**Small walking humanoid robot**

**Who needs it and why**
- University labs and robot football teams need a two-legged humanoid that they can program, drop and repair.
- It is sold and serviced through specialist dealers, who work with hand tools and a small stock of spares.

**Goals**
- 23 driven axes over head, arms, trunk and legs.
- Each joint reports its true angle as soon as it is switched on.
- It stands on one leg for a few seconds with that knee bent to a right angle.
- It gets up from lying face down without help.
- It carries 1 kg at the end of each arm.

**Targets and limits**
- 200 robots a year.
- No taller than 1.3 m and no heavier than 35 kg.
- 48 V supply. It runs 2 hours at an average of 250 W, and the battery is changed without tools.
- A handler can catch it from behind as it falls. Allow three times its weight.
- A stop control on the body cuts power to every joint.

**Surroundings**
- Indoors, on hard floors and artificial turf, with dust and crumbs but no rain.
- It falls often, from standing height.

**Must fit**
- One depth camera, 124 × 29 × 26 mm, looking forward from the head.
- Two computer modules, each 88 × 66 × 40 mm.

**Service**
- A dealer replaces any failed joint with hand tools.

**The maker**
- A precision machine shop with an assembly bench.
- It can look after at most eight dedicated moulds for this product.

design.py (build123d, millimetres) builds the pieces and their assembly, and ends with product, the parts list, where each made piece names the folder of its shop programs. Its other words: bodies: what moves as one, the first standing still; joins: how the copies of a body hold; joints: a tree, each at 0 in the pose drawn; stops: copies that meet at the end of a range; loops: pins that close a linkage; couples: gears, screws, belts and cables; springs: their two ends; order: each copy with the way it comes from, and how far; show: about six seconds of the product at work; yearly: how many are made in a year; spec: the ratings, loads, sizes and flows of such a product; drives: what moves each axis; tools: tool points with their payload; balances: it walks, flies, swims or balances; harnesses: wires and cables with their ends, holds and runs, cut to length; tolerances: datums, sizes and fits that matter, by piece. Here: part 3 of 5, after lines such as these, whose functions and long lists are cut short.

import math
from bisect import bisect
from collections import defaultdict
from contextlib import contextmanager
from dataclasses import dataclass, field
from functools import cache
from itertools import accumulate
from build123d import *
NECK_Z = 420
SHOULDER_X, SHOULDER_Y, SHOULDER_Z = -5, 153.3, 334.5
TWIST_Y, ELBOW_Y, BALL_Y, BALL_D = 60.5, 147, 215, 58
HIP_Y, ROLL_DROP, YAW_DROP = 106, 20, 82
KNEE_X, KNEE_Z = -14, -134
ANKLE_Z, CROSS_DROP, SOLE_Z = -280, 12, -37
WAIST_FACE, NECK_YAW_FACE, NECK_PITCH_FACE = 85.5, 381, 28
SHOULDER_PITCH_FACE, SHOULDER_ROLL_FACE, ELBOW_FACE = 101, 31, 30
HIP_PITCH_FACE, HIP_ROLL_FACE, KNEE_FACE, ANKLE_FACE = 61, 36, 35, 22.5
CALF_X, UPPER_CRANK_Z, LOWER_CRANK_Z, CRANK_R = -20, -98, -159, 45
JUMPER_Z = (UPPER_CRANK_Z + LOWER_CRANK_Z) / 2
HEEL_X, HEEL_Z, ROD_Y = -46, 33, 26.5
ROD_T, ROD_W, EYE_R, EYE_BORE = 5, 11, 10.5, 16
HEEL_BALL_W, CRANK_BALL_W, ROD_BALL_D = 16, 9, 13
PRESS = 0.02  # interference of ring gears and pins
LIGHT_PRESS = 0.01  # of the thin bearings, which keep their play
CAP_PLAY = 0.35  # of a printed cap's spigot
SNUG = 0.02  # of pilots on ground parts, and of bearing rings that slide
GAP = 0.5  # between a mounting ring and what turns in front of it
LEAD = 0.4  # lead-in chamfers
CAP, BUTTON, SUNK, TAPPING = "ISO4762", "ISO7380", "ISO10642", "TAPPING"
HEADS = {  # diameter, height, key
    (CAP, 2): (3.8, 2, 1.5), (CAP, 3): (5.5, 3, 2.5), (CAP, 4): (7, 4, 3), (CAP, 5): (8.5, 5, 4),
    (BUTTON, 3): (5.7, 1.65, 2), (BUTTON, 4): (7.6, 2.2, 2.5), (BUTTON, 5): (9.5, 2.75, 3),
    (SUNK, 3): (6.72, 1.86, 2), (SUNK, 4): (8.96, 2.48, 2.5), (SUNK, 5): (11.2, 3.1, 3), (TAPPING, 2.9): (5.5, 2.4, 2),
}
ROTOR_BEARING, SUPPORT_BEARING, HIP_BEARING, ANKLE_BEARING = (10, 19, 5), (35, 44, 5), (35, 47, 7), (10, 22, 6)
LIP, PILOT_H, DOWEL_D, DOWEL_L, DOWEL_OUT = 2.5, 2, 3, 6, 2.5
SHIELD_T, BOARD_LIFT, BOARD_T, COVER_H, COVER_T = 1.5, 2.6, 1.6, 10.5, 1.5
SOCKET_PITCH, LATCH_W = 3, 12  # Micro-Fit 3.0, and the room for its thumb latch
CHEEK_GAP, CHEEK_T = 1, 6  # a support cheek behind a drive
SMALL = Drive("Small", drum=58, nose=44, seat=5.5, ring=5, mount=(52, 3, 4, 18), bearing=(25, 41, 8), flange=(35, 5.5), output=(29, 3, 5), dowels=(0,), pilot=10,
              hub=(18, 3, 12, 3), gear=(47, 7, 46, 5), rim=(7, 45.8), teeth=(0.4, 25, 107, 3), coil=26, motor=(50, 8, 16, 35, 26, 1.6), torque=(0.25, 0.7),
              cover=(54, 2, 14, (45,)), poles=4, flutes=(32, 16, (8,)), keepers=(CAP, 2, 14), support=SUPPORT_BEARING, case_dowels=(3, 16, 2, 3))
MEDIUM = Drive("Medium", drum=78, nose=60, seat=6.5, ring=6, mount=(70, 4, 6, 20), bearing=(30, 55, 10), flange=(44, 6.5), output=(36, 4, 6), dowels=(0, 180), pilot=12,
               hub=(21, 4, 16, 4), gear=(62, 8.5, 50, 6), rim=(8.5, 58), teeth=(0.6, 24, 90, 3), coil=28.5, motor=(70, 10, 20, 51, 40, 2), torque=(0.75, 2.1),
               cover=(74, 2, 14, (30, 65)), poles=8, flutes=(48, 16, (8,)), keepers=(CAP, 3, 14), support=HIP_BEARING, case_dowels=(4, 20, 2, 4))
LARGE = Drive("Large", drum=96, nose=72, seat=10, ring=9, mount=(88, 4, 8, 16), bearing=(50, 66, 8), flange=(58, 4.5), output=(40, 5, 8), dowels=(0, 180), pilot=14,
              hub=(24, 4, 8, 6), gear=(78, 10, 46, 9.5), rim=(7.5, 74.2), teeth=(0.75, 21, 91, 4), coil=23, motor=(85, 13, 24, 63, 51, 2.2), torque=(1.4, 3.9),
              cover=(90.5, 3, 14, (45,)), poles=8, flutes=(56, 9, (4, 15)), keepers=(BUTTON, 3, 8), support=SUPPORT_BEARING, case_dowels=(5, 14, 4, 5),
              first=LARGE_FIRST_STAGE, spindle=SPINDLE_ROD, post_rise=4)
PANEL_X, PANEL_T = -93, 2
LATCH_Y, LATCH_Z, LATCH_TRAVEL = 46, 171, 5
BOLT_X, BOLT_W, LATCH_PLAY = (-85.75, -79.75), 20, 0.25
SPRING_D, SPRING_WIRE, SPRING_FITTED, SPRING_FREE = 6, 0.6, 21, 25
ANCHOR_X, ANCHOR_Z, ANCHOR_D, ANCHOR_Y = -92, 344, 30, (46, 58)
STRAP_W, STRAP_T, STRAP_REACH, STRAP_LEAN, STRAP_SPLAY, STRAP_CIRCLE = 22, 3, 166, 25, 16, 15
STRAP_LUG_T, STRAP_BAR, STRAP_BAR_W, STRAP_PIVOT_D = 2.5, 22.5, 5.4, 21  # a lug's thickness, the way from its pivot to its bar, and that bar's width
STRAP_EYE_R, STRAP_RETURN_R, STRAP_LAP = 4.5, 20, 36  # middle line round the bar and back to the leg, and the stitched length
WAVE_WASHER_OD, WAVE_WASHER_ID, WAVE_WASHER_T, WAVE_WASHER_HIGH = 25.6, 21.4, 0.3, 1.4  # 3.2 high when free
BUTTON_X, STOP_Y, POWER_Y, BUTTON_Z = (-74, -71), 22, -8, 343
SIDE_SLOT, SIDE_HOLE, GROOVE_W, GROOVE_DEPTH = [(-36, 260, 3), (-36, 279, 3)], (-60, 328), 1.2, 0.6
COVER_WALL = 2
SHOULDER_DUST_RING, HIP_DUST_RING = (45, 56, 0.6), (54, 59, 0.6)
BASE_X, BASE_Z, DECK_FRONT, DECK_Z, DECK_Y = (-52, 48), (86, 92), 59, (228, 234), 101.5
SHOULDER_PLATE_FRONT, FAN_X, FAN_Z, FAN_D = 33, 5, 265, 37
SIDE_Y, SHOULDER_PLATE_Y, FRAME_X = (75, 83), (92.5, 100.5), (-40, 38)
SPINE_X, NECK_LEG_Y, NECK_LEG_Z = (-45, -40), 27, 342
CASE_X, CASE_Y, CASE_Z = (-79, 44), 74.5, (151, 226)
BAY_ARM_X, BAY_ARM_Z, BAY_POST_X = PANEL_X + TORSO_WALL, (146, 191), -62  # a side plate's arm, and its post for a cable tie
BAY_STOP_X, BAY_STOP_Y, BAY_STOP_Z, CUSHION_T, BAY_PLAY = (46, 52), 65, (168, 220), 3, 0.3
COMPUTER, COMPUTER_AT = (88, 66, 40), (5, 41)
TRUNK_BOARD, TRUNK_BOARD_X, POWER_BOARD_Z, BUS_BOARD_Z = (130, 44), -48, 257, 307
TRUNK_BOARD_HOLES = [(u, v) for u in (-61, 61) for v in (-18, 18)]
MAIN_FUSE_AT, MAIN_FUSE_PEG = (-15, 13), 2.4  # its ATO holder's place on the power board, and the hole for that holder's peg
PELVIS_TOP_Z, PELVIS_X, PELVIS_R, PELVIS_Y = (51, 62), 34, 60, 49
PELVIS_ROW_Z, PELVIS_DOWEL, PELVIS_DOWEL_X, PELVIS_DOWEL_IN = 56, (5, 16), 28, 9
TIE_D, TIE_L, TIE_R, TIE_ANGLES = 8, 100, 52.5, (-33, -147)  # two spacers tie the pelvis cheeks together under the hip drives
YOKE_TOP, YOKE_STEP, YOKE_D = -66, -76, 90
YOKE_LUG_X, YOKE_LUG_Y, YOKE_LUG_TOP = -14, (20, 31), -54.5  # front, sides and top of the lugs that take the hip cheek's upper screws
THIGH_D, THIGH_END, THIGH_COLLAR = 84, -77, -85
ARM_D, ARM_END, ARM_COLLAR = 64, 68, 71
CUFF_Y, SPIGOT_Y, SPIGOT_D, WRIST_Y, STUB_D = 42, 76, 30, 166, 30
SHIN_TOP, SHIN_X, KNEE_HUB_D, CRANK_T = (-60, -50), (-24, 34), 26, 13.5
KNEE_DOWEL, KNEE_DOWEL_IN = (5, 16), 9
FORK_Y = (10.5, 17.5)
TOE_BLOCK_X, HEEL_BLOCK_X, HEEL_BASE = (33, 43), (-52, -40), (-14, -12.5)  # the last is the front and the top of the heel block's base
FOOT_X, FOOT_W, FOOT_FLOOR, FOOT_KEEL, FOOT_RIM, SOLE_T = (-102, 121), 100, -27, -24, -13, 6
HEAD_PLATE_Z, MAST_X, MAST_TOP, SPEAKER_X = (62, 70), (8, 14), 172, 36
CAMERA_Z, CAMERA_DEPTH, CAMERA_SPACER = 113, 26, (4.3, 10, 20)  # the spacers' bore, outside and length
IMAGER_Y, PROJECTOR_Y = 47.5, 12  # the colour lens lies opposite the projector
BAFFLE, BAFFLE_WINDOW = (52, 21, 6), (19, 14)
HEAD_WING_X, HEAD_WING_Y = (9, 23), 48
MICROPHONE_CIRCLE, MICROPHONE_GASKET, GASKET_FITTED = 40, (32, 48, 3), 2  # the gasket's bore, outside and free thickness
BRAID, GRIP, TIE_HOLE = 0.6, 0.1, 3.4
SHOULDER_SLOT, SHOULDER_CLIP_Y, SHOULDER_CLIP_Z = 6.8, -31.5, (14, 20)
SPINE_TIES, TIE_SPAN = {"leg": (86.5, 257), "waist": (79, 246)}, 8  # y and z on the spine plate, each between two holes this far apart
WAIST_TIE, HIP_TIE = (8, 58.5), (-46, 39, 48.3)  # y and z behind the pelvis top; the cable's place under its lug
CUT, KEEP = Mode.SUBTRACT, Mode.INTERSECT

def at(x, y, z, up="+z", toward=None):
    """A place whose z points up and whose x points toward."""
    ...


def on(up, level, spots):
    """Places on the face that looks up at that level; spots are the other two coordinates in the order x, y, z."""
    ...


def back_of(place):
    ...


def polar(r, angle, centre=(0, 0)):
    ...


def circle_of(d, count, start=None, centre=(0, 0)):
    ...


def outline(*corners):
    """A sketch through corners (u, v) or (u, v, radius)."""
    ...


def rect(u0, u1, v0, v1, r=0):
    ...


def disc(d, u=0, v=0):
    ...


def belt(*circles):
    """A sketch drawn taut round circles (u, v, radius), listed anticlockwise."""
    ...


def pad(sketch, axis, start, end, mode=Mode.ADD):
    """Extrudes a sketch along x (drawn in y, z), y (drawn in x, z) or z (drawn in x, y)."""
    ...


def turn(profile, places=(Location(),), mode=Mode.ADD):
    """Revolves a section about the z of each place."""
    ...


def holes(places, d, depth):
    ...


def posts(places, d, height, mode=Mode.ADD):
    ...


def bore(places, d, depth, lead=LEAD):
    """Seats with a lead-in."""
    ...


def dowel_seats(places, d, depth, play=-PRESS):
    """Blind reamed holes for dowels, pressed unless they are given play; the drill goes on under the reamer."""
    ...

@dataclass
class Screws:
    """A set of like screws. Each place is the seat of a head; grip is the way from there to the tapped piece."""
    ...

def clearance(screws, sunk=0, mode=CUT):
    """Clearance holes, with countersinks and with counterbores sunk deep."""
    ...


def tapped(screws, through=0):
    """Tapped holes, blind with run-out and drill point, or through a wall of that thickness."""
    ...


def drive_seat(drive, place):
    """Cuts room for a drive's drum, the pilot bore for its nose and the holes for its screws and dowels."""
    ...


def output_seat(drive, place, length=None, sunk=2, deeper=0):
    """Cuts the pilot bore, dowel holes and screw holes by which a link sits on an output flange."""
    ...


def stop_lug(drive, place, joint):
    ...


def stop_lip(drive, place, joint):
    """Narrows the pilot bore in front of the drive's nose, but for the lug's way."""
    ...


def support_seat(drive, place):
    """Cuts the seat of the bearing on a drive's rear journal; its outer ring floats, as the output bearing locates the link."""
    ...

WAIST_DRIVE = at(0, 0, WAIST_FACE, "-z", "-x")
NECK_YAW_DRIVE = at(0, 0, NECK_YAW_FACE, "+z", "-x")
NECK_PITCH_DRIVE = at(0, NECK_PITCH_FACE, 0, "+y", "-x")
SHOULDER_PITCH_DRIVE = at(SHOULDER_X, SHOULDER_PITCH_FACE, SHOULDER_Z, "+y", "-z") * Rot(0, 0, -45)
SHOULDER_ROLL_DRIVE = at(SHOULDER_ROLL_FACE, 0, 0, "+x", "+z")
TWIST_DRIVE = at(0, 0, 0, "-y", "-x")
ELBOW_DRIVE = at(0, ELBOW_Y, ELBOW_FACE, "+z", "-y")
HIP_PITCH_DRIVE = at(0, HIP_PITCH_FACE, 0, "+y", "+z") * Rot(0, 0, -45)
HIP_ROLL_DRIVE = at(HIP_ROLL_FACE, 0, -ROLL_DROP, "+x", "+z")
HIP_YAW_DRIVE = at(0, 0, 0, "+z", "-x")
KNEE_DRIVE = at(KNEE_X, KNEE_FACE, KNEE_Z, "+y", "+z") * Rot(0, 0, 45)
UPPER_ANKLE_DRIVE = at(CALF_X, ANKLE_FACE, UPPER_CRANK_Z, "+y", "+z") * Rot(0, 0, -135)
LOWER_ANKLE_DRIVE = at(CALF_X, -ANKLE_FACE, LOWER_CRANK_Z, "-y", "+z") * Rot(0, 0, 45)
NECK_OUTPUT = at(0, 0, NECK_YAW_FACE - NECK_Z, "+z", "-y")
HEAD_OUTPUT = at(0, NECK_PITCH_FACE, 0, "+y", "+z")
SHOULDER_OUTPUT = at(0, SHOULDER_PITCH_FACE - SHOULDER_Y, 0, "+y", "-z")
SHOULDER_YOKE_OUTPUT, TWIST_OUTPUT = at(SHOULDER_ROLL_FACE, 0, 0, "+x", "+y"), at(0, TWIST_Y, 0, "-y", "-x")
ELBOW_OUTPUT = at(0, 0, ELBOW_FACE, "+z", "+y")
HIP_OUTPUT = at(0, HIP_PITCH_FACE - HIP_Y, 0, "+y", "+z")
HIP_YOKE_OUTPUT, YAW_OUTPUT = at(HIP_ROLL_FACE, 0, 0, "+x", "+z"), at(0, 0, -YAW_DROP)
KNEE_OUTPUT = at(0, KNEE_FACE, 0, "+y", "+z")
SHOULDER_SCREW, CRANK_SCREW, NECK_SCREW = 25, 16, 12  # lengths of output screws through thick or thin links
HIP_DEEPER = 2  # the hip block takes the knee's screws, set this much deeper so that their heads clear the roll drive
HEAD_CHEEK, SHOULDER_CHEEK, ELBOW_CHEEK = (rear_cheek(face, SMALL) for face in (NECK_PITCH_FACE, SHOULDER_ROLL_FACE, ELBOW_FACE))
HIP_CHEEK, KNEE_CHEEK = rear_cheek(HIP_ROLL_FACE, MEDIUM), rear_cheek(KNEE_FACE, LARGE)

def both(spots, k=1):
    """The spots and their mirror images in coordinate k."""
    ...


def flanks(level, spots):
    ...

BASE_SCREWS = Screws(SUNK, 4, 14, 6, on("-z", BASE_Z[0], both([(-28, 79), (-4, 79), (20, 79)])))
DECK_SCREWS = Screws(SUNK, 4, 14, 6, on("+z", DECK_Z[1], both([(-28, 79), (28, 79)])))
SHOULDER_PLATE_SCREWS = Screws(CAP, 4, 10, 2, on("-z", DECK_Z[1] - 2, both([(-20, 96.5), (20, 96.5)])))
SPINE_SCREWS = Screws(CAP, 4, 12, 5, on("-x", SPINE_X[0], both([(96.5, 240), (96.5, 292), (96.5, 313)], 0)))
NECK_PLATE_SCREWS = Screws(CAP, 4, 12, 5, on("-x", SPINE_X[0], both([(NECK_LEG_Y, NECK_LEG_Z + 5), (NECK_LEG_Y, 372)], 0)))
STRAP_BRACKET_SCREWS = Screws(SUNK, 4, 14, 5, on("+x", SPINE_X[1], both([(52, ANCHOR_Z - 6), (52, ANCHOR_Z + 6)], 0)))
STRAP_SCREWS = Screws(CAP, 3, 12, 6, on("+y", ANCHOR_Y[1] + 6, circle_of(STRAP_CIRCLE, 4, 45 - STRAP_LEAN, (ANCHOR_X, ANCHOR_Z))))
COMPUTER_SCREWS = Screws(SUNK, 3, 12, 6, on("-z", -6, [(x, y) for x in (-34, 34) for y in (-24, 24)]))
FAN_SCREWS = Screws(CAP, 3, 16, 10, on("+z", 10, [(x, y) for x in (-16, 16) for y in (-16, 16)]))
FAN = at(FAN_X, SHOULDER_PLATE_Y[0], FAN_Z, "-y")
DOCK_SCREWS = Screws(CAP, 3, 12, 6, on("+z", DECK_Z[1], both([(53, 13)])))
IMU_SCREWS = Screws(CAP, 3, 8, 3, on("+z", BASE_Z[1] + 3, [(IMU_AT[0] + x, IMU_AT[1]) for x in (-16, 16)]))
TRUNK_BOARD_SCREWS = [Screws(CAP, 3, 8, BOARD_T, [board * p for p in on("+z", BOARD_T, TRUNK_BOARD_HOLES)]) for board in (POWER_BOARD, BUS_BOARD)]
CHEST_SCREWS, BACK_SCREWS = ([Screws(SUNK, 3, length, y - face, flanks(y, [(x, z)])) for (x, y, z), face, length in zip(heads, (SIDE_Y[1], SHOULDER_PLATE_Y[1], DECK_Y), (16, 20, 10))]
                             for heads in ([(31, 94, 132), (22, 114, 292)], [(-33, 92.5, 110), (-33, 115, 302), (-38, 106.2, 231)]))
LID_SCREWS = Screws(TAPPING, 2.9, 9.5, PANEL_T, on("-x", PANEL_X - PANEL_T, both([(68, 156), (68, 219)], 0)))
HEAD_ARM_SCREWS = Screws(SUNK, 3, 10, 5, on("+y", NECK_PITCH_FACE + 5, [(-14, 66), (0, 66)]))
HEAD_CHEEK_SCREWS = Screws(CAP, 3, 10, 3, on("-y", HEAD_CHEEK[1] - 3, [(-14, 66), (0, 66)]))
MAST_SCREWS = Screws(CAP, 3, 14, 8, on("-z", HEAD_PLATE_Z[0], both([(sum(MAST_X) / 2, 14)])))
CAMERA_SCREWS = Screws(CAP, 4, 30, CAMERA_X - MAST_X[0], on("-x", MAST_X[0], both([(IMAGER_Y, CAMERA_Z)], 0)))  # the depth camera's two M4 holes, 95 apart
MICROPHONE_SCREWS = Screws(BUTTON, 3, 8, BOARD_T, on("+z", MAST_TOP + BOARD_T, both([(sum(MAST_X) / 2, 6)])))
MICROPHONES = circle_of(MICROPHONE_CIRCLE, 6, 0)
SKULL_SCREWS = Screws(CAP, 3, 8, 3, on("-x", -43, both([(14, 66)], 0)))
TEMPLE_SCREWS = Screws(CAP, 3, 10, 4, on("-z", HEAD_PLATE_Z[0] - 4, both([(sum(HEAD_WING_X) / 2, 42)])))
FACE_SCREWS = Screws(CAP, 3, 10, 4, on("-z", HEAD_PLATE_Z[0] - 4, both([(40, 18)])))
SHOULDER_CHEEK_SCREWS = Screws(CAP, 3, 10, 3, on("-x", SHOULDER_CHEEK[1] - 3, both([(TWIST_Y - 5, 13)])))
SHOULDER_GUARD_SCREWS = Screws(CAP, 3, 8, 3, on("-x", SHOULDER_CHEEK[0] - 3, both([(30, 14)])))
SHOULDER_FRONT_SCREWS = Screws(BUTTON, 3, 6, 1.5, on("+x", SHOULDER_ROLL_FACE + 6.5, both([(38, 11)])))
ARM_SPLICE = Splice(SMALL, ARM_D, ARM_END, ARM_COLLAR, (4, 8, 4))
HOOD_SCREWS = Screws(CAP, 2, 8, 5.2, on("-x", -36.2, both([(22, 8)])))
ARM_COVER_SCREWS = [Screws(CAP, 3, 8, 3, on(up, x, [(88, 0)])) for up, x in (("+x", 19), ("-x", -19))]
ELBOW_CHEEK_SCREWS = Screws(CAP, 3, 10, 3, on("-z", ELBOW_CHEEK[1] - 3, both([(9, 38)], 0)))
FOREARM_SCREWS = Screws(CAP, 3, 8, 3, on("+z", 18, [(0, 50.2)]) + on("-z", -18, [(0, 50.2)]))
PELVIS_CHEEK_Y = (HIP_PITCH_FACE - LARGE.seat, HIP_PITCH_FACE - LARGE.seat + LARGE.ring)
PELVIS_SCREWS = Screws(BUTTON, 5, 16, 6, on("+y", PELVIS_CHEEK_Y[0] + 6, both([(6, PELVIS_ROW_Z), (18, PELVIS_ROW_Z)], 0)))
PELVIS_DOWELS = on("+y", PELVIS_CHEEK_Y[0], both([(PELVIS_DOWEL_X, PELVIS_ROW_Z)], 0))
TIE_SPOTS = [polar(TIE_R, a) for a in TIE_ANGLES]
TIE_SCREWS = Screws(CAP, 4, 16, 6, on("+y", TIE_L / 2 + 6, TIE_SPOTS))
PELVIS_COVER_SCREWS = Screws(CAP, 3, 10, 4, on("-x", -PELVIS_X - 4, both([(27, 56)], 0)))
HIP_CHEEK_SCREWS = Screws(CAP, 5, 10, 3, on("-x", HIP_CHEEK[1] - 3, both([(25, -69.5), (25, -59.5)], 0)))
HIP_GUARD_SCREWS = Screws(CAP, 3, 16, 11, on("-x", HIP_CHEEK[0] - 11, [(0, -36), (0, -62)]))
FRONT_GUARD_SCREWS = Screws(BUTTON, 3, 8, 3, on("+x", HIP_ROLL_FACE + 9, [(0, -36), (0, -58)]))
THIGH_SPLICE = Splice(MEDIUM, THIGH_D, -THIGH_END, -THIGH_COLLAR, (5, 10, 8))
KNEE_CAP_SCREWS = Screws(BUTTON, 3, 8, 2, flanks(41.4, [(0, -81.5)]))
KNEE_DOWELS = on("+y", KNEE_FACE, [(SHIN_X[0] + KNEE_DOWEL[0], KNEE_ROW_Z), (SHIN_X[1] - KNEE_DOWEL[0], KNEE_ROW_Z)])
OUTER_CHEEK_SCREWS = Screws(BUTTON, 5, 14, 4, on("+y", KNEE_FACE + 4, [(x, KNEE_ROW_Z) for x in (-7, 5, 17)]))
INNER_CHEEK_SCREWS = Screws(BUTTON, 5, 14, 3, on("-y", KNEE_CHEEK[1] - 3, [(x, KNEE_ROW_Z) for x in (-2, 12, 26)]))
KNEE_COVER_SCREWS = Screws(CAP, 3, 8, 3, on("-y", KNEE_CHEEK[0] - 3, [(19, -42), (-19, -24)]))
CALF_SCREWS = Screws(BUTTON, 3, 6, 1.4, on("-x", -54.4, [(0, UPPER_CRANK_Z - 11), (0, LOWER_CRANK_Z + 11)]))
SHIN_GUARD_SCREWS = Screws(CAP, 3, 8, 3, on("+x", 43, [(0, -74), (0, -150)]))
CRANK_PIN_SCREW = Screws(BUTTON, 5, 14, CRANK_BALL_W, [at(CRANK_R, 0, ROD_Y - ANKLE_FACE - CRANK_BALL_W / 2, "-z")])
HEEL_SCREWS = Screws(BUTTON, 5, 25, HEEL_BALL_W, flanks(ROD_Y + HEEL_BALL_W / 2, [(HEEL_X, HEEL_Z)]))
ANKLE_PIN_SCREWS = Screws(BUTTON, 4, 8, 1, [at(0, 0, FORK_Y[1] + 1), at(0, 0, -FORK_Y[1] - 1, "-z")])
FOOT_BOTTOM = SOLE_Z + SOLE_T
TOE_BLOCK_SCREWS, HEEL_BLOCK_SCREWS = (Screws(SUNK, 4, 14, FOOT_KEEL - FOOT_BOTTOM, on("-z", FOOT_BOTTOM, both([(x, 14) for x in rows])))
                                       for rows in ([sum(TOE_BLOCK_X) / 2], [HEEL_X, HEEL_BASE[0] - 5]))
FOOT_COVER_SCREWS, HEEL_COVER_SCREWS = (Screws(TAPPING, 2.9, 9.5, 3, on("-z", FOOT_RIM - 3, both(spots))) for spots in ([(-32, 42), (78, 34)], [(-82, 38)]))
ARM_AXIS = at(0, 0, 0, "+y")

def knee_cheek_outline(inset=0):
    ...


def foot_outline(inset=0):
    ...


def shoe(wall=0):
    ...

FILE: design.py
def make_foot_cover(heel=False):
    screws = HEEL_COVER_SCREWS if heel else FOOT_COVER_SCREWS
    mouths = [p * at(0, 0, -screws.grip, "-z") for p in screws.places]
    with BuildPart() as cover:
        add(shoe())
        add(shoe(COVER_WALL), mode=CUT)
        split(bisect_by=Plane.YZ.offset(HEEL_X + (-0.15 if heel else 0.15)), keep=Keep.BOTTOM if heel else Keep.TOP)
        with BuildPart():
            posts(mouths, 7, 40)
            add(shoe(1), mode=KEEP)
        pad(outline((-58, -37, 6), (8, -37, 12), (47, -22, 12), (47, 22, 12), (8, 37, 12), (-58, 37, 6)), "z", FOOT_RIM - 2, 40, CUT)  # shin and rods
        posts(mouths, 2.3, 8, CUT)
        if not heel:  # two ports in each flank and a crease round the toe
            holes(flanks(FOOT_W / 2, [(-22, FOOT_RIM + 13), (48, FOOT_RIM + 7)]), 3, 4)
            pad((foot_outline(-1) - foot_outline(GROOVE_DEPTH)) & rect(52, 130, -60, 60), "z", FOOT_RIM + 2, FOOT_RIM + 2 + GROOVE_W, CUT)
    return cover.part


def make_sole():
    with BuildPart() as sole:
        pad(foot_outline(), "z", SOLE_Z, FOOT_BOTTOM)
        for x in range(-72, 80, 16):  # tread notches
            for side in (1, -1):
                pad(rect(x - 1.5, x + 1.5, side * 42, side * 60, 1), "z", SOLE_Z, FOOT_BOTTOM, CUT)
        for screws in (TOE_BLOCK_SCREWS, HEEL_BLOCK_SCREWS, FOOT_COVER_SCREWS, HEEL_COVER_SCREWS):  # the screws come out through the bonded sole
            holes(on("+z", FOOT_BOTTOM, [(p.position.X, p.position.Y) for p in screws.places]), math.ceil(HEADS[screws.kind, screws.d][0]) + 1, SOLE_T)
    return sole.part


# ================================================================ torso frame
def make_base_plate():
    back, front = BASE_X
    with BuildPart() as plate:
        pad(outline((back, -70, 4), (-40, -84.5, 4), (26, -84.5, 8), (38, -76, 8), (front, -56, 6), (front, 56, 6), (38, 76, 8), (26, 84.5, 8), (-40, 84.5, 4), (back, 70, 4)), "z", *BASE_Z)
        drive_seat(MEDIUM, WAIST_DRIVE)
        stop_lip(MEDIUM, WAIST_DRIVE, "waist")
        for side in (1, -1):
            pad(rect(12, 36, side * 44, side * 68, 5), "z", *BASE_Z, CUT)
            pad(rect(-48, -41, side * 12, side * 28, 3.2), "z", *BASE_Z, CUT)  # leaves a bar for the leg cable's tie
        clearance(BASE_SCREWS)
        tapped(IMU_SCREWS, through=6)
    return plate.part


def make_side_plate():
    """The battery slides on its ledge from the mouth of the bay to its front stop, and latches in the last window of its arm."""
    (back, front), top, ledge, mouth, (low, high) = FRAME_X, DECK_Z[0], SIDE_Y[0] - 6, BAY_ARM_X, BAY_ARM_Z
    with BuildPart() as plate:
        pad(outline((back, BASE_Z[1]), (front, BASE_Z[1]), (front, CASE_Z[0] + 3, 8.5), (BAY_STOP_X[1], BAY_STOP_Z[0]), (BAY_STOP_X[1], top), (back, top),
                    (back, high, 8.5), (mouth, high, 2), (mouth, low), (back, low, 8.5)), "y", *SIDE_Y)
        pad(rect(*BAY_STOP_X, *BAY_STOP_Z), "y", BAY_STOP_Y, SIDE_Y[0])
        pad(outline((back, top), (back, top - 0.8), (back + 5, CASE_Z[1] + BAY_PLAY), (34, CASE_Z[1] + BAY_PLAY), (34, top)), "y", ledge, SIDE_Y[0])
        pad(outline((mouth, low), (front, low), (front, CASE_Z[0]), (mouth + 8, CASE_Z[0]), (mouth, low + 1.5)), "y", ledge, SIDE_Y[0])
        pad(rect(-26, 24, 108, 140, 6) + rect(-35, 28, 158, 212, 6), "y", *SIDE_Y, CUT)
        for start, end in ((BOLT_X[0] - LATCH_PLAY, BAY_POST_X - 2), (BAY_POST_X + 2, back - 2)):
            pad(rect(start, end, LATCH_Z - BOLT_W / 2 - 3.5, LATCH_Z + BOLT_W / 2 + 3.5, 3.2), "y", *SIDE_Y, CUT)
        pad(rect(BAY_POST_X - 5, BAY_POST_X + 5, LATCH_Z - 6, LATCH_Z + 6), "y", SIDE_Y[0], SIDE_Y[0] + 3, CUT)  # a cable tie passes beside the battery
        tapped(BASE_SCREWS)
        tapped(DECK_SCREWS)
        for screws in (CHEST_SCREWS[0], BACK_SCREWS[0]):
            tapped(screws, through=8)
    return plate.part


def computer_place(side):
    return Pos(COMPUTER_AT[0], side * COMPUTER_AT[1], DECK_Z[1])


def moved(screws, place):
    return Screws(screws.kind, screws.d, screws.length, screws.grip, [place * p for p in screws.places])


def make_deck_plate():
    y = DECK_Y
    with BuildPart() as plate:
        pad(outline((-45, -y, 3), (25, -y, 3), (46, -84, 8), (DECK_FRONT, -30, 8), (DECK_FRONT, 30, 8), (46, 84, 8), (25, y, 3), (-45, y, 3)), "z", *DECK_Z)
        pad(rect(40, 70, -8, 8, 3.5), "z", *DECK_Z, CUT)  # battery leads
        for side in (1, -1):
            pad(rect(-20, 30, side * 26, side * 64, 6), "z", *DECK_Z, CUT)
            clearance(moved(COMPUTER_SCREWS, computer_place(side)))
        clearance(DECK_SCREWS)
        clearance(DOCK_SCREWS)
        clearance(SHOULDER_PLATE_SCREWS, 5)
        tapped(BACK_SCREWS[2])
    return plate.part


def make_shoulder_plate():
    with BuildPart() as plate:
        pad(belt((FRAME_X[0], DECK_Z[1], 0), (28, DECK_Z[1], 0), *((SHOULDER_PLATE_FRONT - 6, z, 6) for z in (262, 308)), (SHOULDER_X, SHOULDER_Z, 31), (FRAME_X[0] + 6, 318, 6)), "y", *SHOULDER_PLATE_Y)
        drive_seat(SMALL, SHOULDER_PITCH_DRIVE)
        stop_lip(SMALL, SHOULDER_PITCH_DRIVE, "shoulder pitch")
        pad(disc(FAN_D, FAN_X, FAN_Z), "y", *SHOULDER_PLATE_Y, CUT)
        tapped(SHOULDER_PLATE_SCREWS)
        tapped(SPINE_SCREWS)
        for screws in (moved(FAN_SCREWS, FAN), CHEST_SCREWS[1], BACK_SCREWS[1]):
            tapped(screws, through=8)
    return plate.part


def make_spine_plate():
    """Joins the shoulder plates behind; carries the neck plate, the strap bracket and both trunk boards."""
    y = SHOULDER_PLATE_Y[1] - 0.5
    with BuildPart() as plate:
        pad(outline((-y, DECK_Z[1]), (y, DECK_Z[1]), (y, 325, 10), (66, 375, 10), (24, 378.5), (-24, 378.5), (-66, 375, 10), (-y, 325, 10)), "x", *SPINE_X)
        for screws in TRUNK_BOARD_SCREWS:
            posts([p * at(0, 0, -BOARD_T, "-z") for p in screws.places], 6.5, SPINE_X[0] - TRUNK_BOARD_X)
            tapped(screws, through=8)
        pad(rect(-42, 42, 324, NECK_LEG_Z - 2, 6) + rect(-20, 20, 324, 358, 6) + rect(-54, 54, 242, 318, 8), "x", *SPINE_X, CUT)
        for side in (1, -1):
            pad(rect(side * 67, side * 89, 264, 280, 5) + rect(side * 67, side * 89, 285, 322, 5), "x", *SPINE_X, CUT)
        holes(on("-x", SPINE_X[0], both([(5, 363), (15, 363)], 0)), TIE_HOLE, 5)  # ties for the head's cables
        holes(on("-x", SPINE_X[0], both([(y + side * TIE_SPAN / 2, z) for y, z in SPINE_TIES.values() for side in (1, -1)], 0)), TIE_HOLE, 5)
        for screws in (SPINE_SCREWS, NECK_PLATE_SCREWS, STRAP_BRACKET_SCREWS):
            clearance(screws)
    return plate.part


def make_neck_plate():
    """Two legs reach down the spine plate to a second row of screws."""
    top, x, y = NECK_YAW_FACE - GAP, SPINE_X[1], NECK_LEG_Y
    with BuildPart() as plate:
        pad(belt((0, 0, 31.5), (x + 3, 24, 3), (x + 3, -24, 3)), "z", top - 11, top)
        pad(belt((0, 0, 31.5), (x + 19, y + 2, 3), (x + 1, y + 4, 1), (x + 1, -y - 4, 1), (x + 19, -y - 2, 3)), "z", top - 14, top - 2)
        for side in (1, -1):
            pad(rect(x, x + 16, side * (y - 5), side * (y + 5), 1), "z", NECK_LEG_Z, top - 14)
        drive_seat(SMALL, NECK_YAW_DRIVE)
        stop_lip(SMALL, NECK_YAW_DRIVE, "neck yaw")
        tapped(NECK_PLATE_SCREWS)
    return plate.part


def make_strap_bracket():
    """Two round anchors for the strap, and between them the panel for the stop and power buttons."""
    with BuildPart() as bracket:
        pad(disc(ANCHOR_D, ANCHOR_X, ANCHOR_Z) + rect(ANCHOR_X, SPINE_X[0], ANCHOR_Z - ANCHOR_D / 2, ANCHOR_Z + ANCHOR_D / 2), "y", -ANCHOR_Y[1], ANCHOR_Y[1])
        pad(rect(-120, BUTTON_X[0], -ANCHOR_Y[0], ANCHOR_Y[0], 5.5) + rect(BUTTON_X[1], -30, -ANCHOR_Y[0], ANCHOR_Y[0], 5.5), "z", 320, 370, CUT)
        holes(on("-x", BUTTON_X[0], [(STOP_Y, BUTTON_Z), (POWER_Y, BUTTON_Z)]), 16.2, 3)
        tapped(STRAP_BRACKET_SCREWS)
        holes(flanks(ANCHOR_Y[1], [(p.position.X, p.position.Z) for p in STRAP_SCREWS.places]), 3, 12)
    return bracket.part


STRAP_PIVOT_L = STRAP_LUG_T + WAVE_WASHER_HIGH
STRAP_CAP = [(0, 0), (STRAP_PIVOT_D, 0, 0.3), (STRAP_PIVOT_D, STRAP_PIVOT_L), (ANCHOR_D, STRAP_PIVOT_L, 0.3), (ANCHOR_D, 10, 1.5), (0, 10)]


def make_strap_cap():
    """Its spigot is screwed hard against the anchor, and is the lug's pivot."""
    with BuildPart() as cap:
        turn(STRAP_CAP)
        clearance(Screws(CAP, STRAP_SCREWS.d, STRAP_SCREWS.length, STRAP_SCREWS.grip, on("+z", STRAP_SCREWS.grip, circle_of(STRAP_CIRCLE, 4))), 5)
    return cap.part


def make_strap_lug():
    r, end, half = ANCHOR_D / 2, STRAP_BAR + STRAP_BAR_W / 2, STRAP_W / 2 + 0.75
    with BuildPart() as lug:
        pad(disc(ANCHOR_D) + outline((0, -r), (end, -r, 3), (end, r, 3), (0, r)), "z", 0, STRAP_LUG_T)
        pad(disc(STRAP_PIVOT_D + 0.25) + rect(STRAP_BAR - STRAP_EYE_R - STRAP_T / 2 - 0.5, end - STRAP_BAR_W, -half, half, 0.7), "z", 0, STRAP_LUG_T, CUT)
    return lug.part


def make_wave_washer():
    def rim(radius):
        wave = (WAVE_WASHER_HIGH - WAVE_WASHER_T) / 2
        return Edge.make_spline([(*polar(radius, a), wave + wave * math.cos(math.radians(3 * a))) for a in range(0, 360, 10)], periodic=True)

    with BuildPart() as washer:
        extrude(Face.make_surface_from_curves(rim(WAVE_WASHER_ID / 2), rim(WAVE_WASHER_OD / 2)), amount=WAVE_WASHER_T, dir=(0, 0, 1))
    return washer.part


def make_trunk_board():
    x, y = (size / 2 for size in TRUNK_BOARD)
    with BuildPart() as board:
        pad(rect(-x, x, -y, y), "z", 0, BOARD_T)
        holes(on("+z", BOARD_T, TRUNK_BOARD_HOLES), 3.2, BOARD_T)
    return board.part


def make_power_board():
    with BuildPart() as board:
        add(make_trunk_board())
        holes(on("+z", BOARD_T, [(MAIN_FUSE_AT[0], -MAIN_FUSE_AT[1])]), MAIN_FUSE_PEG, BOARD_T)
    return board.part


def make_battery_end_cap():
    """Bonded to the pack's case; it guides the two latches."""
    with BuildPart() as case:
        pad(rect(-CASE_Y, CASE_Y, *CASE_Z, 2), "x", PANEL_X, CASE_X[0] + 8)
        pad(rect(2 - CASE_Y, CASE_Y - 2, CASE_Z[0] + 2, CASE_Z[1] - 2, 1), "x", CASE_X[0] + 2, CASE_X[1], CUT)
        pad(rect(-62, 62, LATCH_Z + 18, CASE_Z[1] - 3, 3), "x", PANEL_X, CASE_X[0], CUT)
        for side in (1, -1):
            pad(rect(side * (LATCH_Y - 15 - LATCH_TRAVEL), side * (LATCH_Y + 19), LATCH_Z - 14.25, LATCH_Z + 14.25), "x", PANEL_X, BOLT_X[1] + LATCH_PLAY, CUT)
            pad(rect(side * LATCH_Y, side * 80, LATCH_Z - BOLT_W / 2 - LATCH_PLAY, LATCH_Z + BOLT_W / 2 + LATCH_PLAY), "x", PANEL_X, BOLT_X[1] + LATCH_PLAY, CUT)
            pad(rect(side * 10, side * LATCH_Y, LATCH_Z - 3.3, LATCH_Z + 3.3), "x", PANEL_X, PANEL_X + 6.6, CUT)
        posts([p * at(0, 0, -PANEL_T, "-z") for p in LID_SCREWS.places], 2.3, 9, CUT)
    return case.part


def make_battery_latch():
    """A finger cup with a bolt that a spring holds in the side plate's window; its ramp lets the pack be pushed home."""
    x, root = PANEL_X + LATCH_PLAY, CASE_Y - LATCH_Y
    with BuildPart() as latch:
        pad(rect(-15, 19, -14, 14, 1), "x", x, BOLT_X[1])
        pad(outline((BOLT_X[0], 0), (BOLT_X[1], 0), (BOLT_X[1], root), (BOLT_X[1] - LATCH_TRAVEL, root + LATCH_TRAVEL), (BOLT_X[0], root + LATCH_TRAVEL)), "z", -BOLT_W / 2, BOLT_W / 2)
        pad(rect(-7, 13, -11.5, 11.5, 2), "x", x, CASE_X[0] - 2.5, CUT)
    return latch.part


def make_battery_cushion():
    """Foam on each front stop, squeezed by a third: it holds the pack against its latches."""
    with BuildPart() as cushion:
        pad(rect(-4, 4, -25, 25, 2), "z", 0, CUSHION_T)
    return cushion.part


def make_latch_spring():
    """The coils are drawn as their envelope"""
    with BuildPart() as spring:
        pad(disc(SPRING_D) - disc(SPRING_D - 2 * SPRING_WIRE), "z", 0, SPRING_FITTED)
    return spring.part


# ================================================================ neck and head
def make_neck_bracket():
    z, y = NECK_YAW_FACE - NECK_Z, NECK_PITCH_FACE - SMALL.seat
    with BuildPart() as bracket:
        pad(belt((0, 0, 19), (19, y, 0), (-19, y, 0)), "z", z, z + 7)
        pad(belt((0, 0, 30.5), (-19, z, 0), (19, z, 0)), "y", y, y + SMALL.ring)
        drive_seat(SMALL, NECK_PITCH_DRIVE)
        output_seat(SMALL, NECK_OUTPUT, NECK_SCREW)
        stop_lug(SMALL, NECK_OUTPUT, "neck yaw")
    return bracket.part


def head_arm_outline():
    return disc(54) + outline(polar(27, 40), (5, 36, 16), (5, HEAD_PLATE_Z[1] + 1, 3), (-19, HEAD_PLATE_Z[1] + 1, 3), (-19, 21.1, 16), polar(27, 150))


def make_head_arm():
    with BuildPart() as arm:
        pad(head_arm_outline(), "y", NECK_PITCH_FACE, NECK_PITCH_FACE + 5)
        output_seat(SMALL, HEAD_OUTPUT)
        clearance(HEAD_ARM_SCREWS)
    return arm.part


def make_head_cheek():
    with BuildPart() as cheek:
        pad(head_arm_outline(), "y", *HEAD_CHEEK)
        support_seat(SMALL, HEAD_OUTPUT)
        clearance(HEAD_CHEEK_SCREWS, 4)
    return cheek.part


def make_bearing_cap():
    """Closes a support bearing that no cable passes."""
    with BuildPart() as cap:
        turn([(0, 0), (38.5, 0), (38.5, -0.8), (SUPPORT_BEARING[1] - 3.2, -0.8), (SUPPORT_BEARING[1] - 3.2, 0), (52, 0), (52, 1.5, 0.7), (0, 1.5)])
    return cap.part


def make_head_plate():
    """A wing reaches out to each temple of the skull"""
    (back, front), tip = HEAD_WING_X, HEAD_WING_Y
    with BuildPart() as plate:
        pad(outline((-40, -20, 3), (-22, HEAD_CHEEK[1], 3), (back, HEAD_CHEEK[1], 3.2), (back, -tip, 2), (front, -tip, 2), (front, -26, 6), (60, -20, 3),
                    (60, 20, 3), (front, 26, 6), (front, tip, 2), (back, tip, 2), (back, NECK_PITCH_FACE, 3.2), (-22, NECK_PITCH_FACE, 3), (-40, 20, 3)), "z", *HEAD_PLATE_Z)
        pad(outline((-36, -9, 3.5), (-20, -9, 3.5), (-14, -17, 3.5), (0, -17, 5), (0, 17, 5), (-14, 17, 3.5), (-20, 9, 3.5), (-36, 9, 3.5)) + disc(24, SPEAKER_X, 0), "z", *HEAD_PLATE_Z, CUT)
        for screws in (HEAD_ARM_SCREWS, HEAD_CHEEK_SCREWS, SKULL_SCREWS):
            tapped(screws)
        tapped(FACE_SCREWS, through=8)
        tapped(TEMPLE_SCREWS, through=8)
        holes(on("-x", -40, [(y, sum(HEAD_PLATE_Z) / 2) for y in (-7, 0, 7)]), TIE_HOLE, 8)  # ties for the camera's and the microphones' cables
        clearance(MAST_SCREWS)
    return plate.part


def make_camera_mast():
    half = [(19, HEAD_PLATE_Z[1]), (19, CAMERA_Z - 6, 6), (54, CAMERA_Z - 6, 5), (54, CAMERA_Z + 6, 5), (19, CAMERA_Z + 6, 6), (19, MAST_TOP)]
    with BuildPart() as mast:
        pad(outline(*half, *[(-c[0], *c[1:]) for c in half[::-1]]) - rect(-12, 12, 84, MAST_TOP - 12, 6), "x", *MAST_X)
        tapped(MAST_SCREWS)
        tapped(MICROPHONE_SCREWS)
        clearance(CAMERA_SCREWS)
    return mast.part


def make_camera_baffle():
    """Black foam, squeezed by a quarter against the visor: the projector's reflection cannot reach the other lenses"""
    (width, height, thickness), (wide, high) = BAFFLE, BAFFLE_WINDOW
    with BuildPart() as baffle:
        pad(rect(-width / 2, width / 2, -height / 2, height / 2, 3), "z", 0, thickness)
        for x in (PROJECTOR_Y, -PROJECTOR_Y):
            pad(rect(x - wide / 2, x + wide / 2, -high / 2, high / 2, 3), "z", 0, thickness, CUT)
    return baffle.part


def make_microphone_gasket():
    """Closed-cell foam, squeezed by a third under the crown: each microphone hears only its own port"""
    inner, outer, thickness = MICROPHONE_GASKET
    with BuildPart() as gasket:
        pad(disc(outer) - disc(inner), "z", 0, thickness)
        holes(on("+z", thickness, MICROPHONES), 4, thickness)
    return gasket.part

# ================================================================ arm
def make_shoulder_block():
    face, x = SHOULDER_PITCH_FACE - SHOULDER_Y, SHOULDER_ROLL_FACE - SMALL.seat
    with BuildPart() as block:
        posts([SHOULDER_OUTPUT], 40, -35 - face)
        pad(rect(-35, -24, -20, 20), "x", -20, x)
        pad(belt((0, 0, 30.5), (-35, 20, 0), (-35, -20, 0)), "x", x, x + SMALL.ring)
        drive_seat(SMALL, SHOULDER_ROLL_DRIVE)
        for hand in (0, 180):  # a dowel hole for either arm
            output_seat(SMALL, SHOULDER_OUTPUT * Rot(0, 0, hand), SHOULDER_SCREW, 10)
        stop_lug(SMALL, SHOULDER_OUTPUT, "shoulder pitch")
        pad(belt((0, -42, SHOULDER_SLOT / 2), (0, -20, SHOULDER_SLOT / 2)), "z", -30, 30, CUT)  # the arm's cable comes up out of the hollow shaft
    return block.part


def make_shoulder_dust_ring():
    """Open where the inlet plug's latch stands."""
    bore_d, outside, thickness = SHOULDER_DUST_RING
    with BuildPart() as ring:
        pad(disc(outside) - disc(bore_d) - rect(0, outside, -LATCH_W / 2, LATCH_W / 2), "z", 0, thickness)
    return ring.part


def make_shoulder_yoke():
    x, y = SHOULDER_ROLL_FACE, TWIST_Y - 10
    with BuildPart() as yoke:
        pad(belt((0, 0, 31), (x + 5, -22, 0), (x + 5, 22, 0)) & rect(SHOULDER_CHEEK[1], 40, -40, 40), "y", y, TWIST_Y)
        pad(belt((0, 0, 22), (y, -22, 0), (y, 22, 0)), "x", x, x + 5)
        pad(disc(38), "y", y, y + 5, CUT)
        output_seat(SMALL, SHOULDER_YOKE_OUTPUT)
        output_seat(SMALL, TWIST_OUTPUT)
        stop_lug(SMALL, TWIST_OUTPUT, "arm twist")
        tapped(SHOULDER_CHEEK_SCREWS)
        tapped(SHOULDER_FRONT_SCREWS, through=5)
    return yoke.part


def make_shoulder_cheek():
    with BuildPart() as cheek:
        pad(belt((0, 0, 27), (TWIST_Y - 3, -16, 3), (TWIST_Y - 3, 16, 3)), "x", *SHOULDER_CHEEK)
        support_seat(SMALL, SHOULDER_YOKE_OUTPUT)
        clearance(SHOULDER_CHEEK_SCREWS, 4)
        tapped(SHOULDER_GUARD_SCREWS, through=CHEEK_T)
        holes(on("-x", SHOULDER_CHEEK[0], both([(36, 4)])), TIE_HOLE, CHEEK_T)  # cable tie
    return cheek.part


def make_arm_sleeve():
    with BuildPart() as sleeve:
        ARM_SPLICE.sleeve(TWIST_DRIVE)
        stop_lip(SMALL, TWIST_DRIVE, "arm twist")
        for x in (-10, 10):  # cooling slots
            pad(rect(x - 5.5, x + 5.5, 14, 54, 5), "z", -40, 40, CUT)
        pad(rect(46, 60, -9, 9, 3.5), "x", -40, -20, CUT)  # inlet plug and its latch
        pad(disc(4.2, 0, SMALL.length - 2), "z", -40, 40, CUT)  # status light
        holes(HOOD_SCREWS.places, HOOD_SCREWS.d, 12)
    return sleeve.part


def make_elbow_bracket():
    """Two rails run from the collar to a cradle, which rises into a cup round the elbow drive's drum."""
    z, r, neck = ELBOW_FACE - SMALL.seat, 32.5, ELBOW_Y - 34
    with BuildPart() as bracket:
        ARM_SPLICE.plug(TWIST_DRIVE, (0, 180))  # it serves both arms
        half = [(23, ARM_COLLAR - 1), (23, ARM_COLLAR), (16, ARM_COLLAR, 5.5), (16, ELBOW_Y - 22)]
        pad(outline(*half, *[(-c[0], *c[1:]) for c in half[::-1]]), "z", -6, 14)
        with BuildSketch(mode=Mode.PRIVATE) as cradle:
            add(rect(-16, 16, neck, ELBOW_Y - 22) + (disc(2 * r, 0, ELBOW_Y) & rect(-r, r, neck, ELBOW_Y - 15)))
            fillet([v for v in cradle.vertices() if abs(abs(v.X) - 16) < 0.01 and v.Y > neck + 1], 5.5)
        pad(cradle.sketch, "z", -6, z)
        pad(disc(2 * r, 0, ELBOW_Y), "z", 11, z + SMALL.ring)
        pad(outline((-10, ARM_COLLAR), (10, ARM_COLLAR), (10, neck - 4, 5.5), (-10, neck - 4, 5.5)), "z", -6, 14, CUT)
        pad(rect(-13, 13, -19, 19, 5.5), "y", ARM_SPLICE.start, ARM_COLLAR, CUT)  # the twist drive's outlet plug
        drive_seat(SMALL, ELBOW_DRIVE)
        for screws in ARM_COVER_SCREWS:
            tapped(screws, through=8)
    return bracket.part


def elbow_cheek_outline():
    return belt((0, 0, 29), (16, CUFF_Y, 0), (-16, CUFF_Y, 0))


def make_elbow_yoke():
    with BuildPart() as yoke:
        pad(elbow_cheek_outline(), "z", ELBOW_FACE, ELBOW_FACE + 5)
        pad(rect(-16, 16, 34, CUFF_Y), "z", ELBOW_CHEEK[1], ELBOW_FACE)
        turn([(20, CUFF_Y), (SPIGOT_D, CUFF_Y), (SPIGOT_D, SPIGOT_Y + 1, 0.8), (20, SPIGOT_Y + 1)], [ARM_AXIS])  # the forearm's spigot
        output_seat(SMALL, ELBOW_OUTPUT)
        tapped(ELBOW_CHEEK_SCREWS)
        tapped(FOREARM_SCREWS, through=9)
    return yoke.part


def make_elbow_cheek():
    with BuildPart() as cheek:
        pad(elbow_cheek_outline(), "z", *ELBOW_CHEEK)
        support_seat(SMALL, ELBOW_OUTPUT)
        clearance(ELBOW_CHEEK_SCREWS, 4)
    return cheek.part


# ================================================================ pelvis and leg
def make_pelvis_top():
    with BuildPart() as top:
        pad(rect(-PELVIS_X, PELVIS_X, -PELVIS_CHEEK_Y[0], PELVIS_CHEEK_Y[0], 2), "z", *PELVIS_TOP_Z)
        pad(disc(66), "z", PELVIS_TOP_Z[1], 78)
        pad(disc(52), "z", 78, WAIST_FACE)
        pad(disc(46), "z", PELVIS_TOP_Z[0], WAIST_FACE - 10, CUT)
        x, y, _ = HIP_TIE
        for side in (1, -1):  # lugs for the ties of the cables that cross the hips
            pad(outline((1 - PELVIS_X, side * (y - 7.3)), (-PELVIS_X, side * (y - 7.3)), (-PELVIS_X, side * (y - 3), 4.2), (x, side * (y - 3), 2), (x, side * (y + 3), 2),
                        (-PELVIS_X, side * (y + 3), 4.2), (-PELVIS_X, side * (y + 7.3)), (1 - PELVIS_X, side * (y + 7.3))), "z", PELVIS_TOP_Z[0], PELVIS_TOP_Z[0] + 6)
        holes(on("-z", PELVIS_TOP_Z[0], both([(x + 4.5, y)])), TIE_HOLE, 6)
        pad(rect(-50, 0, -16, 16), "z", PELVIS_TOP_Z[0], PELVIS_TOP_Z[0] + 4, CUT)  # room for the legs' cables, and holes for their ties
        holes(on("-x", -PELVIS_X, both([(WAIST_TIE[0] + aside, WAIST_TIE[1]) for aside in (-4.5, 4.5)], 0)), TIE_HOLE, 18)
        output_seat(MEDIUM, WAIST_DRIVE, 16)
        stop_lug(MEDIUM, WAIST_DRIVE, "waist")
        for turned in (Location(), Rot(0, 0, 180)):
            tapped(moved(PELVIS_SCREWS, turned))
            dowel_seats([turned * p for p in PELVIS_DOWELS], PELVIS_DOWEL[0], PELVIS_DOWEL_IN)
            tapped(moved(PELVIS_COVER_SCREWS, turned))
    return top.part


def make_pelvis_cheek():
    """Two dowels take the hip pitch drive's torque; the screws above and the spacers below take the leg's roll moment as a couple."""
    with BuildPart() as cheek:
        pad(belt((0, 0, 49.5), (PELVIS_X - 5, PELVIS_TOP_Z[1] - 4, 5), (5 - PELVIS_X, PELVIS_TOP_Z[1] - 4, 5)) + [disc(11, *spot) for spot in TIE_SPOTS], "y", *PELVIS_CHEEK_Y)
        fillet([e for e in cheek.edges().filter_by(Axis.Y) if -40 < e.center().Z < -10 and math.hypot(e.center().X, e.center().Z) < 49.6], 8.5)
        posts(on("+y", TIE_L / 2, TIE_SPOTS), TIE_D, 2)
        drive_seat(LARGE, HIP_PITCH_DRIVE)
        clearance(PELVIS_SCREWS, 4)
        clearance(TIE_SCREWS, 5)
        bore([back_of(p) for p in PELVIS_DOWELS], PELVIS_DOWEL[0] + SNUG, LARGE.ring, 0.3)
    return cheek.part


def make_hip_block():
    y, x = HIP_PITCH_FACE - HIP_Y, HIP_ROLL_FACE - MEDIUM.seat
    with BuildPart() as block:
        pad(outline((y, -52, 3), (-28, -52, 2), (-28, 27, 3), (y, 27, 3)), "x", -25, x)
        pad(belt((0, -ROLL_DROP, 41), (-31, 24, 3), (y + 3, 24, 3), (y + 3, -49, 3)), "x", x, x + MEDIUM.ring)
        drive_seat(MEDIUM, HIP_ROLL_DRIVE)
        output_seat(LARGE, HIP_OUTPUT, sunk=16, deeper=HIP_DEEPER)
    return block.part


def make_hip_yoke():
    x = HIP_ROLL_FACE
    with BuildPart() as yoke:
        pad((disc(YOKE_D) & rect(-60, x, -60, 60)) + rect(0, x + 6, -31, 31), "z", -YAW_DROP, YOKE_TOP)
        fillet([e for e in yoke.edges().filter_by(Axis.Z) if 20 < e.center().X < x], 8.2)
        pad(rect(-60, HIP_CHEEK[1], -60, 60), "z", YOKE_STEP, YOKE_TOP, CUT)
        for side in (1, -1):
            pad(rect(HIP_CHEEK[1], YOKE_LUG_X, side * YOKE_LUG_Y[0], side * YOKE_LUG_Y[1]), "z", YOKE_TOP, YOKE_LUG_TOP)
        pad(belt((0, 0, 24), (-31, YOKE_TOP, 0), (31, YOKE_TOP, 0)), "x", x, x + 6)
        pad(disc(47), "z", 6 - YAW_DROP, YOKE_TOP, CUT)
        output_seat(MEDIUM, HIP_YOKE_OUTPUT)
        output_seat(MEDIUM, YAW_OUTPUT)
        stop_lug(MEDIUM, YAW_OUTPUT, "hip yaw")
        tapped(HIP_CHEEK_SCREWS)
        tapped(FRONT_GUARD_SCREWS, through=6)
    return yoke.part


def make_hip_cheek():
    with BuildPart() as cheek:
        pad(belt((0, 0, 26.5), (-29.5, YOKE_STEP + 3.3, 3), (29.5, YOKE_STEP + 3.3, 3)), "x", *HIP_CHEEK)
        support_seat(MEDIUM, HIP_YOKE_OUTPUT)
        clearance(HIP_CHEEK_SCREWS, 6)
        tapped(HIP_GUARD_SCREWS, through=8)
        holes(on("-x", HIP_CHEEK[0], both([(7, -48), (15, -48)], 0)), TIE_HOLE, 8)  # cable tie
    return cheek.part


def make_thigh_sleeve():
    with BuildPart() as sleeve:
        THIGH_SPLICE.sleeve(HIP_YAW_DRIVE)
        stop_lip(MEDIUM, HIP_YAW_DRIVE, "hip yaw")
        pad(rect(-27, 27, -43, -9, 4) + rect(-15, 15, -61.5, -52, 3.2) + rect(-7, 7, -66, -54, 3.2), "x", -50, -20, CUT)  # the drive's flutes, its inlet plug and that plug's latch
    return sleeve.part


def make_knee_bracket():
    """Under the collar a saddle follows the knee drive's drum, and backs the mounting ring over a third of its round."""
    y, z, r, saddle, flat = KNEE_FACE - LARGE.seat, THIGH_COLLAR, 49.5, 16, KNEE_CAP_SCREWS.places[0].position.Y - KNEE_CAP_SCREWS.grip
    axis = (KNEE_X, KNEE_Z)
    with BuildPart() as bracket:
        THIGH_SPLICE.plug(HIP_YAW_DRIVE)
        for side in (1, -1):  # under the knee cap's ears
            pad(rect(-30, 30, side * flat, side * 50), "z", z, THIGH_END, CUT)
        web = outline((-40, z), (-20, z), (-20, z + 1), (24, z + 1), (24, z), (12, z, 5.5), polar(r, 27, axis), axis, polar(r, 143, axis))
        pad(web, "y", saddle, y)
        pad(web + disc(2 * r, *axis), "y", y, y + LARGE.ring)
        pad(belt((-2, 0, 15.5), (15, -6, 11)), "z", z, -THIGH_SPLICE.start, CUT)  # the knee's cable
        drive_seat(LARGE, KNEE_DRIVE)
        tapped(KNEE_CAP_SCREWS)
    return bracket.part


def make_knee_outer_cheek():
    """Two dowels take the knee's torque into the shin; the screws between them only clamp."""
    with BuildPart() as cheek:
        pad(knee_cheek_outline(), "y", KNEE_FACE, KNEE_FACE + 7)
        pad(disc(54), "y", KNEE_FACE + 6, KNEE_FACE + 7, CUT)
        pad(disc(KNEE_HUB_D), "y", KNEE_FACE + 3, KNEE_FACE + 7, CUT)
        output_seat(LARGE, KNEE_OUTPUT)
        clearance(OUTER_CHEEK_SCREWS, 4)
        bore([back_of(p) for p in KNEE_DOWELS], KNEE_DOWEL[0] + SNUG, 7, 0.3)
    return cheek.part


def make_knee_hub_cap():
    """A ring over the output screws; it is stuck to the outer cheek, and its cup centres it."""
    with BuildPart() as cap:
        turn([(0, -3), (KNEE_HUB_D - CAP_PLAY, -3, LEAD), (KNEE_HUB_D - CAP_PLAY, 0), (53.4, 0), (53.4, 2, 0.8), (34, 2), (32, 1), (KNEE_HUB_D - 3, 1), (KNEE_HUB_D - 3, -1.8), (0, -1.8)])
    return cap.part


def make_knee_inner_cheek():
    with BuildPart() as cheek:
        pad(knee_cheek_outline(), "y", *KNEE_CHEEK)
        support_seat(LARGE, KNEE_OUTPUT)
        clearance(INNER_CHEEK_SCREWS, 4)
        tapped(KNEE_COVER_SCREWS, through=CHEEK_T)
        holes(on("-y", KNEE_CHEEK[0], [(-8, -45), (0, -45)]), TIE_HOLE, CHEEK_T)  # cable tie
    return cheek.part


def make_shin_frame():
    """A pocketed spine with a barrel for each ankle drive, a rear strut and the ankle fork."""
    ring = ANKLE_FACE - GAP
    with BuildPart() as shin:
        pad(rect(*SHIN_X, *SHIN_TOP, 2), "y", KNEE_CHEEK[1], KNEE_FACE)
        pad(outline((SHIN_X[0], SHIN_TOP[0] + 2), (SHIN_X[0], -66.8, 3.5), (-53, -73, 31), (-53, -191, 32), (-4, -191, 8), (-13, ANKLE_Z + 20), (14, ANKLE_Z + 20), (35, -190, 60), (40, -160, 60), (40, SHIN_TOP[0] + 2, 2)), "y", -10, 10)
        strut = outline((-51, -170), (-25, -214, 50), (-13.9, -250, 30), (-13.9, ANKLE_Z + 20), (0, ANKLE_Z + 20), (0, -170))
        pad(strut - outline((-28, -192, 3.4), (-5.2, -192, 7), (-10, -232, 3.4)), "y", -5, 5)
        pad(belt((0, ANKLE_Z, 14.5), (10, ANKLE_Z + 22, 4), (-10, ANKLE_Z + 22, 4)), "y", -FORK_Y[1], FORK_Y[1])
        pad(disc(62, CALF_X, UPPER_CRANK_Z), "y", 0, ring)
        pad(disc(62, CALF_X, LOWER_CRANK_Z), "y", -ring, 0)
        for side in (1, -1):
            pad(rect(16, 30, -172, -68, 5) + outline((5, -194, 4), (-4, ANKLE_Z + 32, 4), (12, ANKLE_Z + 32, 4), (31, -180, 4)), "y", side * 2, side * 10, CUT)
        pad(rect(-FORK_Y[0], FORK_Y[0], ANKLE_Z - 30, ANKLE_Z + 17, 5.5), "x", -30, 30, CUT)
        pad(belt((-60, JUMPER_Z, 5), (-46, JUMPER_Z, 5)), "y", -10, 10, CUT)  # the cable between the ankle drives
        drive_seat(SMALL, UPPER_ANKLE_DRIVE)
        drive_seat(SMALL, LOWER_ANKLE_DRIVE)
        bore(flanks(FORK_Y[1], [(0, ANKLE_Z)]), ANKLE_BEARING[1] - LIGHT_PRESS, ANKLE_BEARING[2])
        holes(flanks(FORK_Y[1], [(0, ANKLE_Z)]), ANKLE_BEARING[1] - 3, 8)
        for screws in (OUTER_CHEEK_SCREWS, INNER_CHEEK_SCREWS, SHIN_GUARD_SCREWS):
            tapped(screws)
        tapped(CALF_SCREWS, through=10)
        dowel_seats(KNEE_DOWELS, KNEE_DOWEL[0], KNEE_DOWEL_IN)
    return shin.part


def make_crank():
    """On the ankle drive's output face; the rod hangs on its inner side."""
    inner, outer = ROD_Y - ANKLE_FACE + CRANK_BALL_W / 2, CRANK_T
    with BuildPart() as crank:
        pad(disc(38), "z", 0, outer)
        pad(belt((0, 0, 19), (CRANK_R, 0, 8)), "z", inner + 1, outer)
        pad(disc(9, CRANK_R), "z", inner, outer)
        output_seat(SMALL, Location(), CRANK_SCREW, 3)
        tapped(CRANK_PIN_SCREW, through=6)
    return crank.part


def make_crank_cap():
    """Stuck on the outer crank; two pegs locate it."""
    with BuildPart() as cap:
        pad(belt((0, 0, 18.5), (CRANK_R, 0, 7.5)), "z", CRANK_T, CRANK_T + 1.5)
        chamfer(cap.edges().group_by(Axis.Z)[-1], 0.7)
        turn([(6, CRANK_T), (SMALL.pilot - CAP_PLAY, CRANK_T), (SMALL.pilot - CAP_PLAY, CRANK_T - 8, LEAD), (6, CRANK_T - 8)])
        posts([at(SMALL.output[0] / 2, 0, CRANK_T, "-z")], DOWEL_D - 0.2, 4)
    return cap.part


def rod_band(length, bow, width, margin=0):
    """A strip along the rod's arc, stopping margin short of each eye's centre."""
    radius = (length**2 / 4 + bow**2) / (2 * bow)
    half = math.degrees(math.asin(length / 2 / radius) - margin / radius)
    with BuildSketch(mode=Mode.PRIVATE) as band:
        with BuildLine(mode=Mode.PRIVATE):
            arc = CenterArc((length / 2, bow - radius), radius, 90 - half, 2 * half)
        SlotArc(arc, width)
    return band.sketch


def make_rod(length, bow):
    with BuildPart() as rod:
        pad(rod_band(length, bow, ROD_W) + disc(2 * EYE_R) + disc(2 * EYE_R, length), "z", -ROD_T / 2, ROD_T / 2)
        fillet([e for e in rod.edges().filter_by(Axis.Z) if 1 < e.center().X < length - 1], 6)
        for side in (1, -1):
            pad(rod_band(length, bow, 5, 17), "z", side * (ROD_T / 2 - 1), side * ROD_T / 2, CUT)
        bore(on("+z", ROD_T / 2, [(0, 0), (length, 0)]), EYE_BORE - 3 * PRESS, ROD_T, 0.3)
    return rod.part


def make_ankle_cross():
    """Its origin is on the pitch axis; the roll journals are pins pressed into its ends."""
    back, front = HEEL_BLOCK_X[1], TOE_BLOCK_X[0]
    with BuildPart() as cross:
        pad(outline((back + 1, -20), (front - 1, -20), (front - 1, -4), (10, -4, 4), (10, 10, 9.9), (-10, 10, 9.9), (-10, -4, 4), (back + 1, -4)), "y", -9, 9)
        ends = [at(front, 0, -CROSS_DROP, "+x"), at(back, 0, -CROSS_DROP, "-x")]
        posts([p * Pos(0, 0, -1) for p in ends], 14, 1)
        bore(ends, ANKLE_BEARING[0] - PRESS, 14)
        bore([at(0, 9, 0, "+y")], 12, 18)
    return cross.part


PITCH_PIN = [(0, FORK_Y[1]), (ANKLE_BEARING[0] + LIGHT_PRESS, FORK_Y[1], 0.3), (ANKLE_BEARING[0] + LIGHT_PRESS, FORK_Y[0] + 1), (12 + 2 * PRESS, FORK_Y[0] + 1, 0.3)]
PITCH_PIN += [(p[0], -p[1], *p[2:]) for p in PITCH_PIN[::-1]]


def make_ankle_pin():
    with BuildPart() as pin:
        turn(PITCH_PIN)
        tapped(ANKLE_PIN_SCREWS)
    return pin.part


def make_toe_block():
    with BuildPart() as block:
        pad(belt((0, 0, 14), (-20, FOOT_KEEL + 9, 0), (-20, FOOT_KEEL, 0), (20, FOOT_KEEL, 0), (20, FOOT_KEEL + 9, 0)), "x", *TOE_BLOCK_X)
        bore([at(TOE_BLOCK_X[0], 0, 0, "-x")], ANKLE_BEARING[1] - LIGHT_PRESS, ANKLE_BEARING[2])
        pad(disc(ANKLE_BEARING[1] - 3), "x", *TOE_BLOCK_X, CUT)
        tapped(TOE_BLOCK_SCREWS)
    return block.part


def make_heel_block():
    """A post on a base that reaches forward under the ankle cross, so that two rows of screws take the rods' push."""
    half = ROD_Y - HEEL_BALL_W / 2
    with BuildPart() as block:
        pad(belt((HEEL_X, HEEL_Z, 6), (HEEL_BLOCK_X[0], FOOT_KEEL, 0), (HEEL_BLOCK_X[1], FOOT_KEEL, 0)), "y", -half, half)
        pad(rect(HEEL_BLOCK_X[1], HEEL_BASE[0], FOOT_KEEL, HEEL_BASE[1]), "y", -half, half)
        bore([at(HEEL_BLOCK_X[1], 0, 0, "+x")], ANKLE_BEARING[1] - LIGHT_PRESS, ANKLE_BEARING[2])
        pad(disc(ANKLE_BEARING[1] - 3), "x", *HEEL_BLOCK_X, CUT)
        for y, z in both([(1, 1), (1, -1)], 0):  # pockets between the ribs round the bearing
            pad(outline((2 * y, 19 * z, 2.1), (2 * y, 14 * z, 2.1), (10 * y, 11 * z, 8), (15.5 * y, 1 * z, 2.1), (15.5 * y, 19 * z, 2.1)), "x", HEEL_BLOCK_X[0], HEEL_BLOCK_X[0] + 3, CUT)
        tapped(HEEL_BLOCK_SCREWS)
        tapped(HEEL_SCREWS)
    return block.part
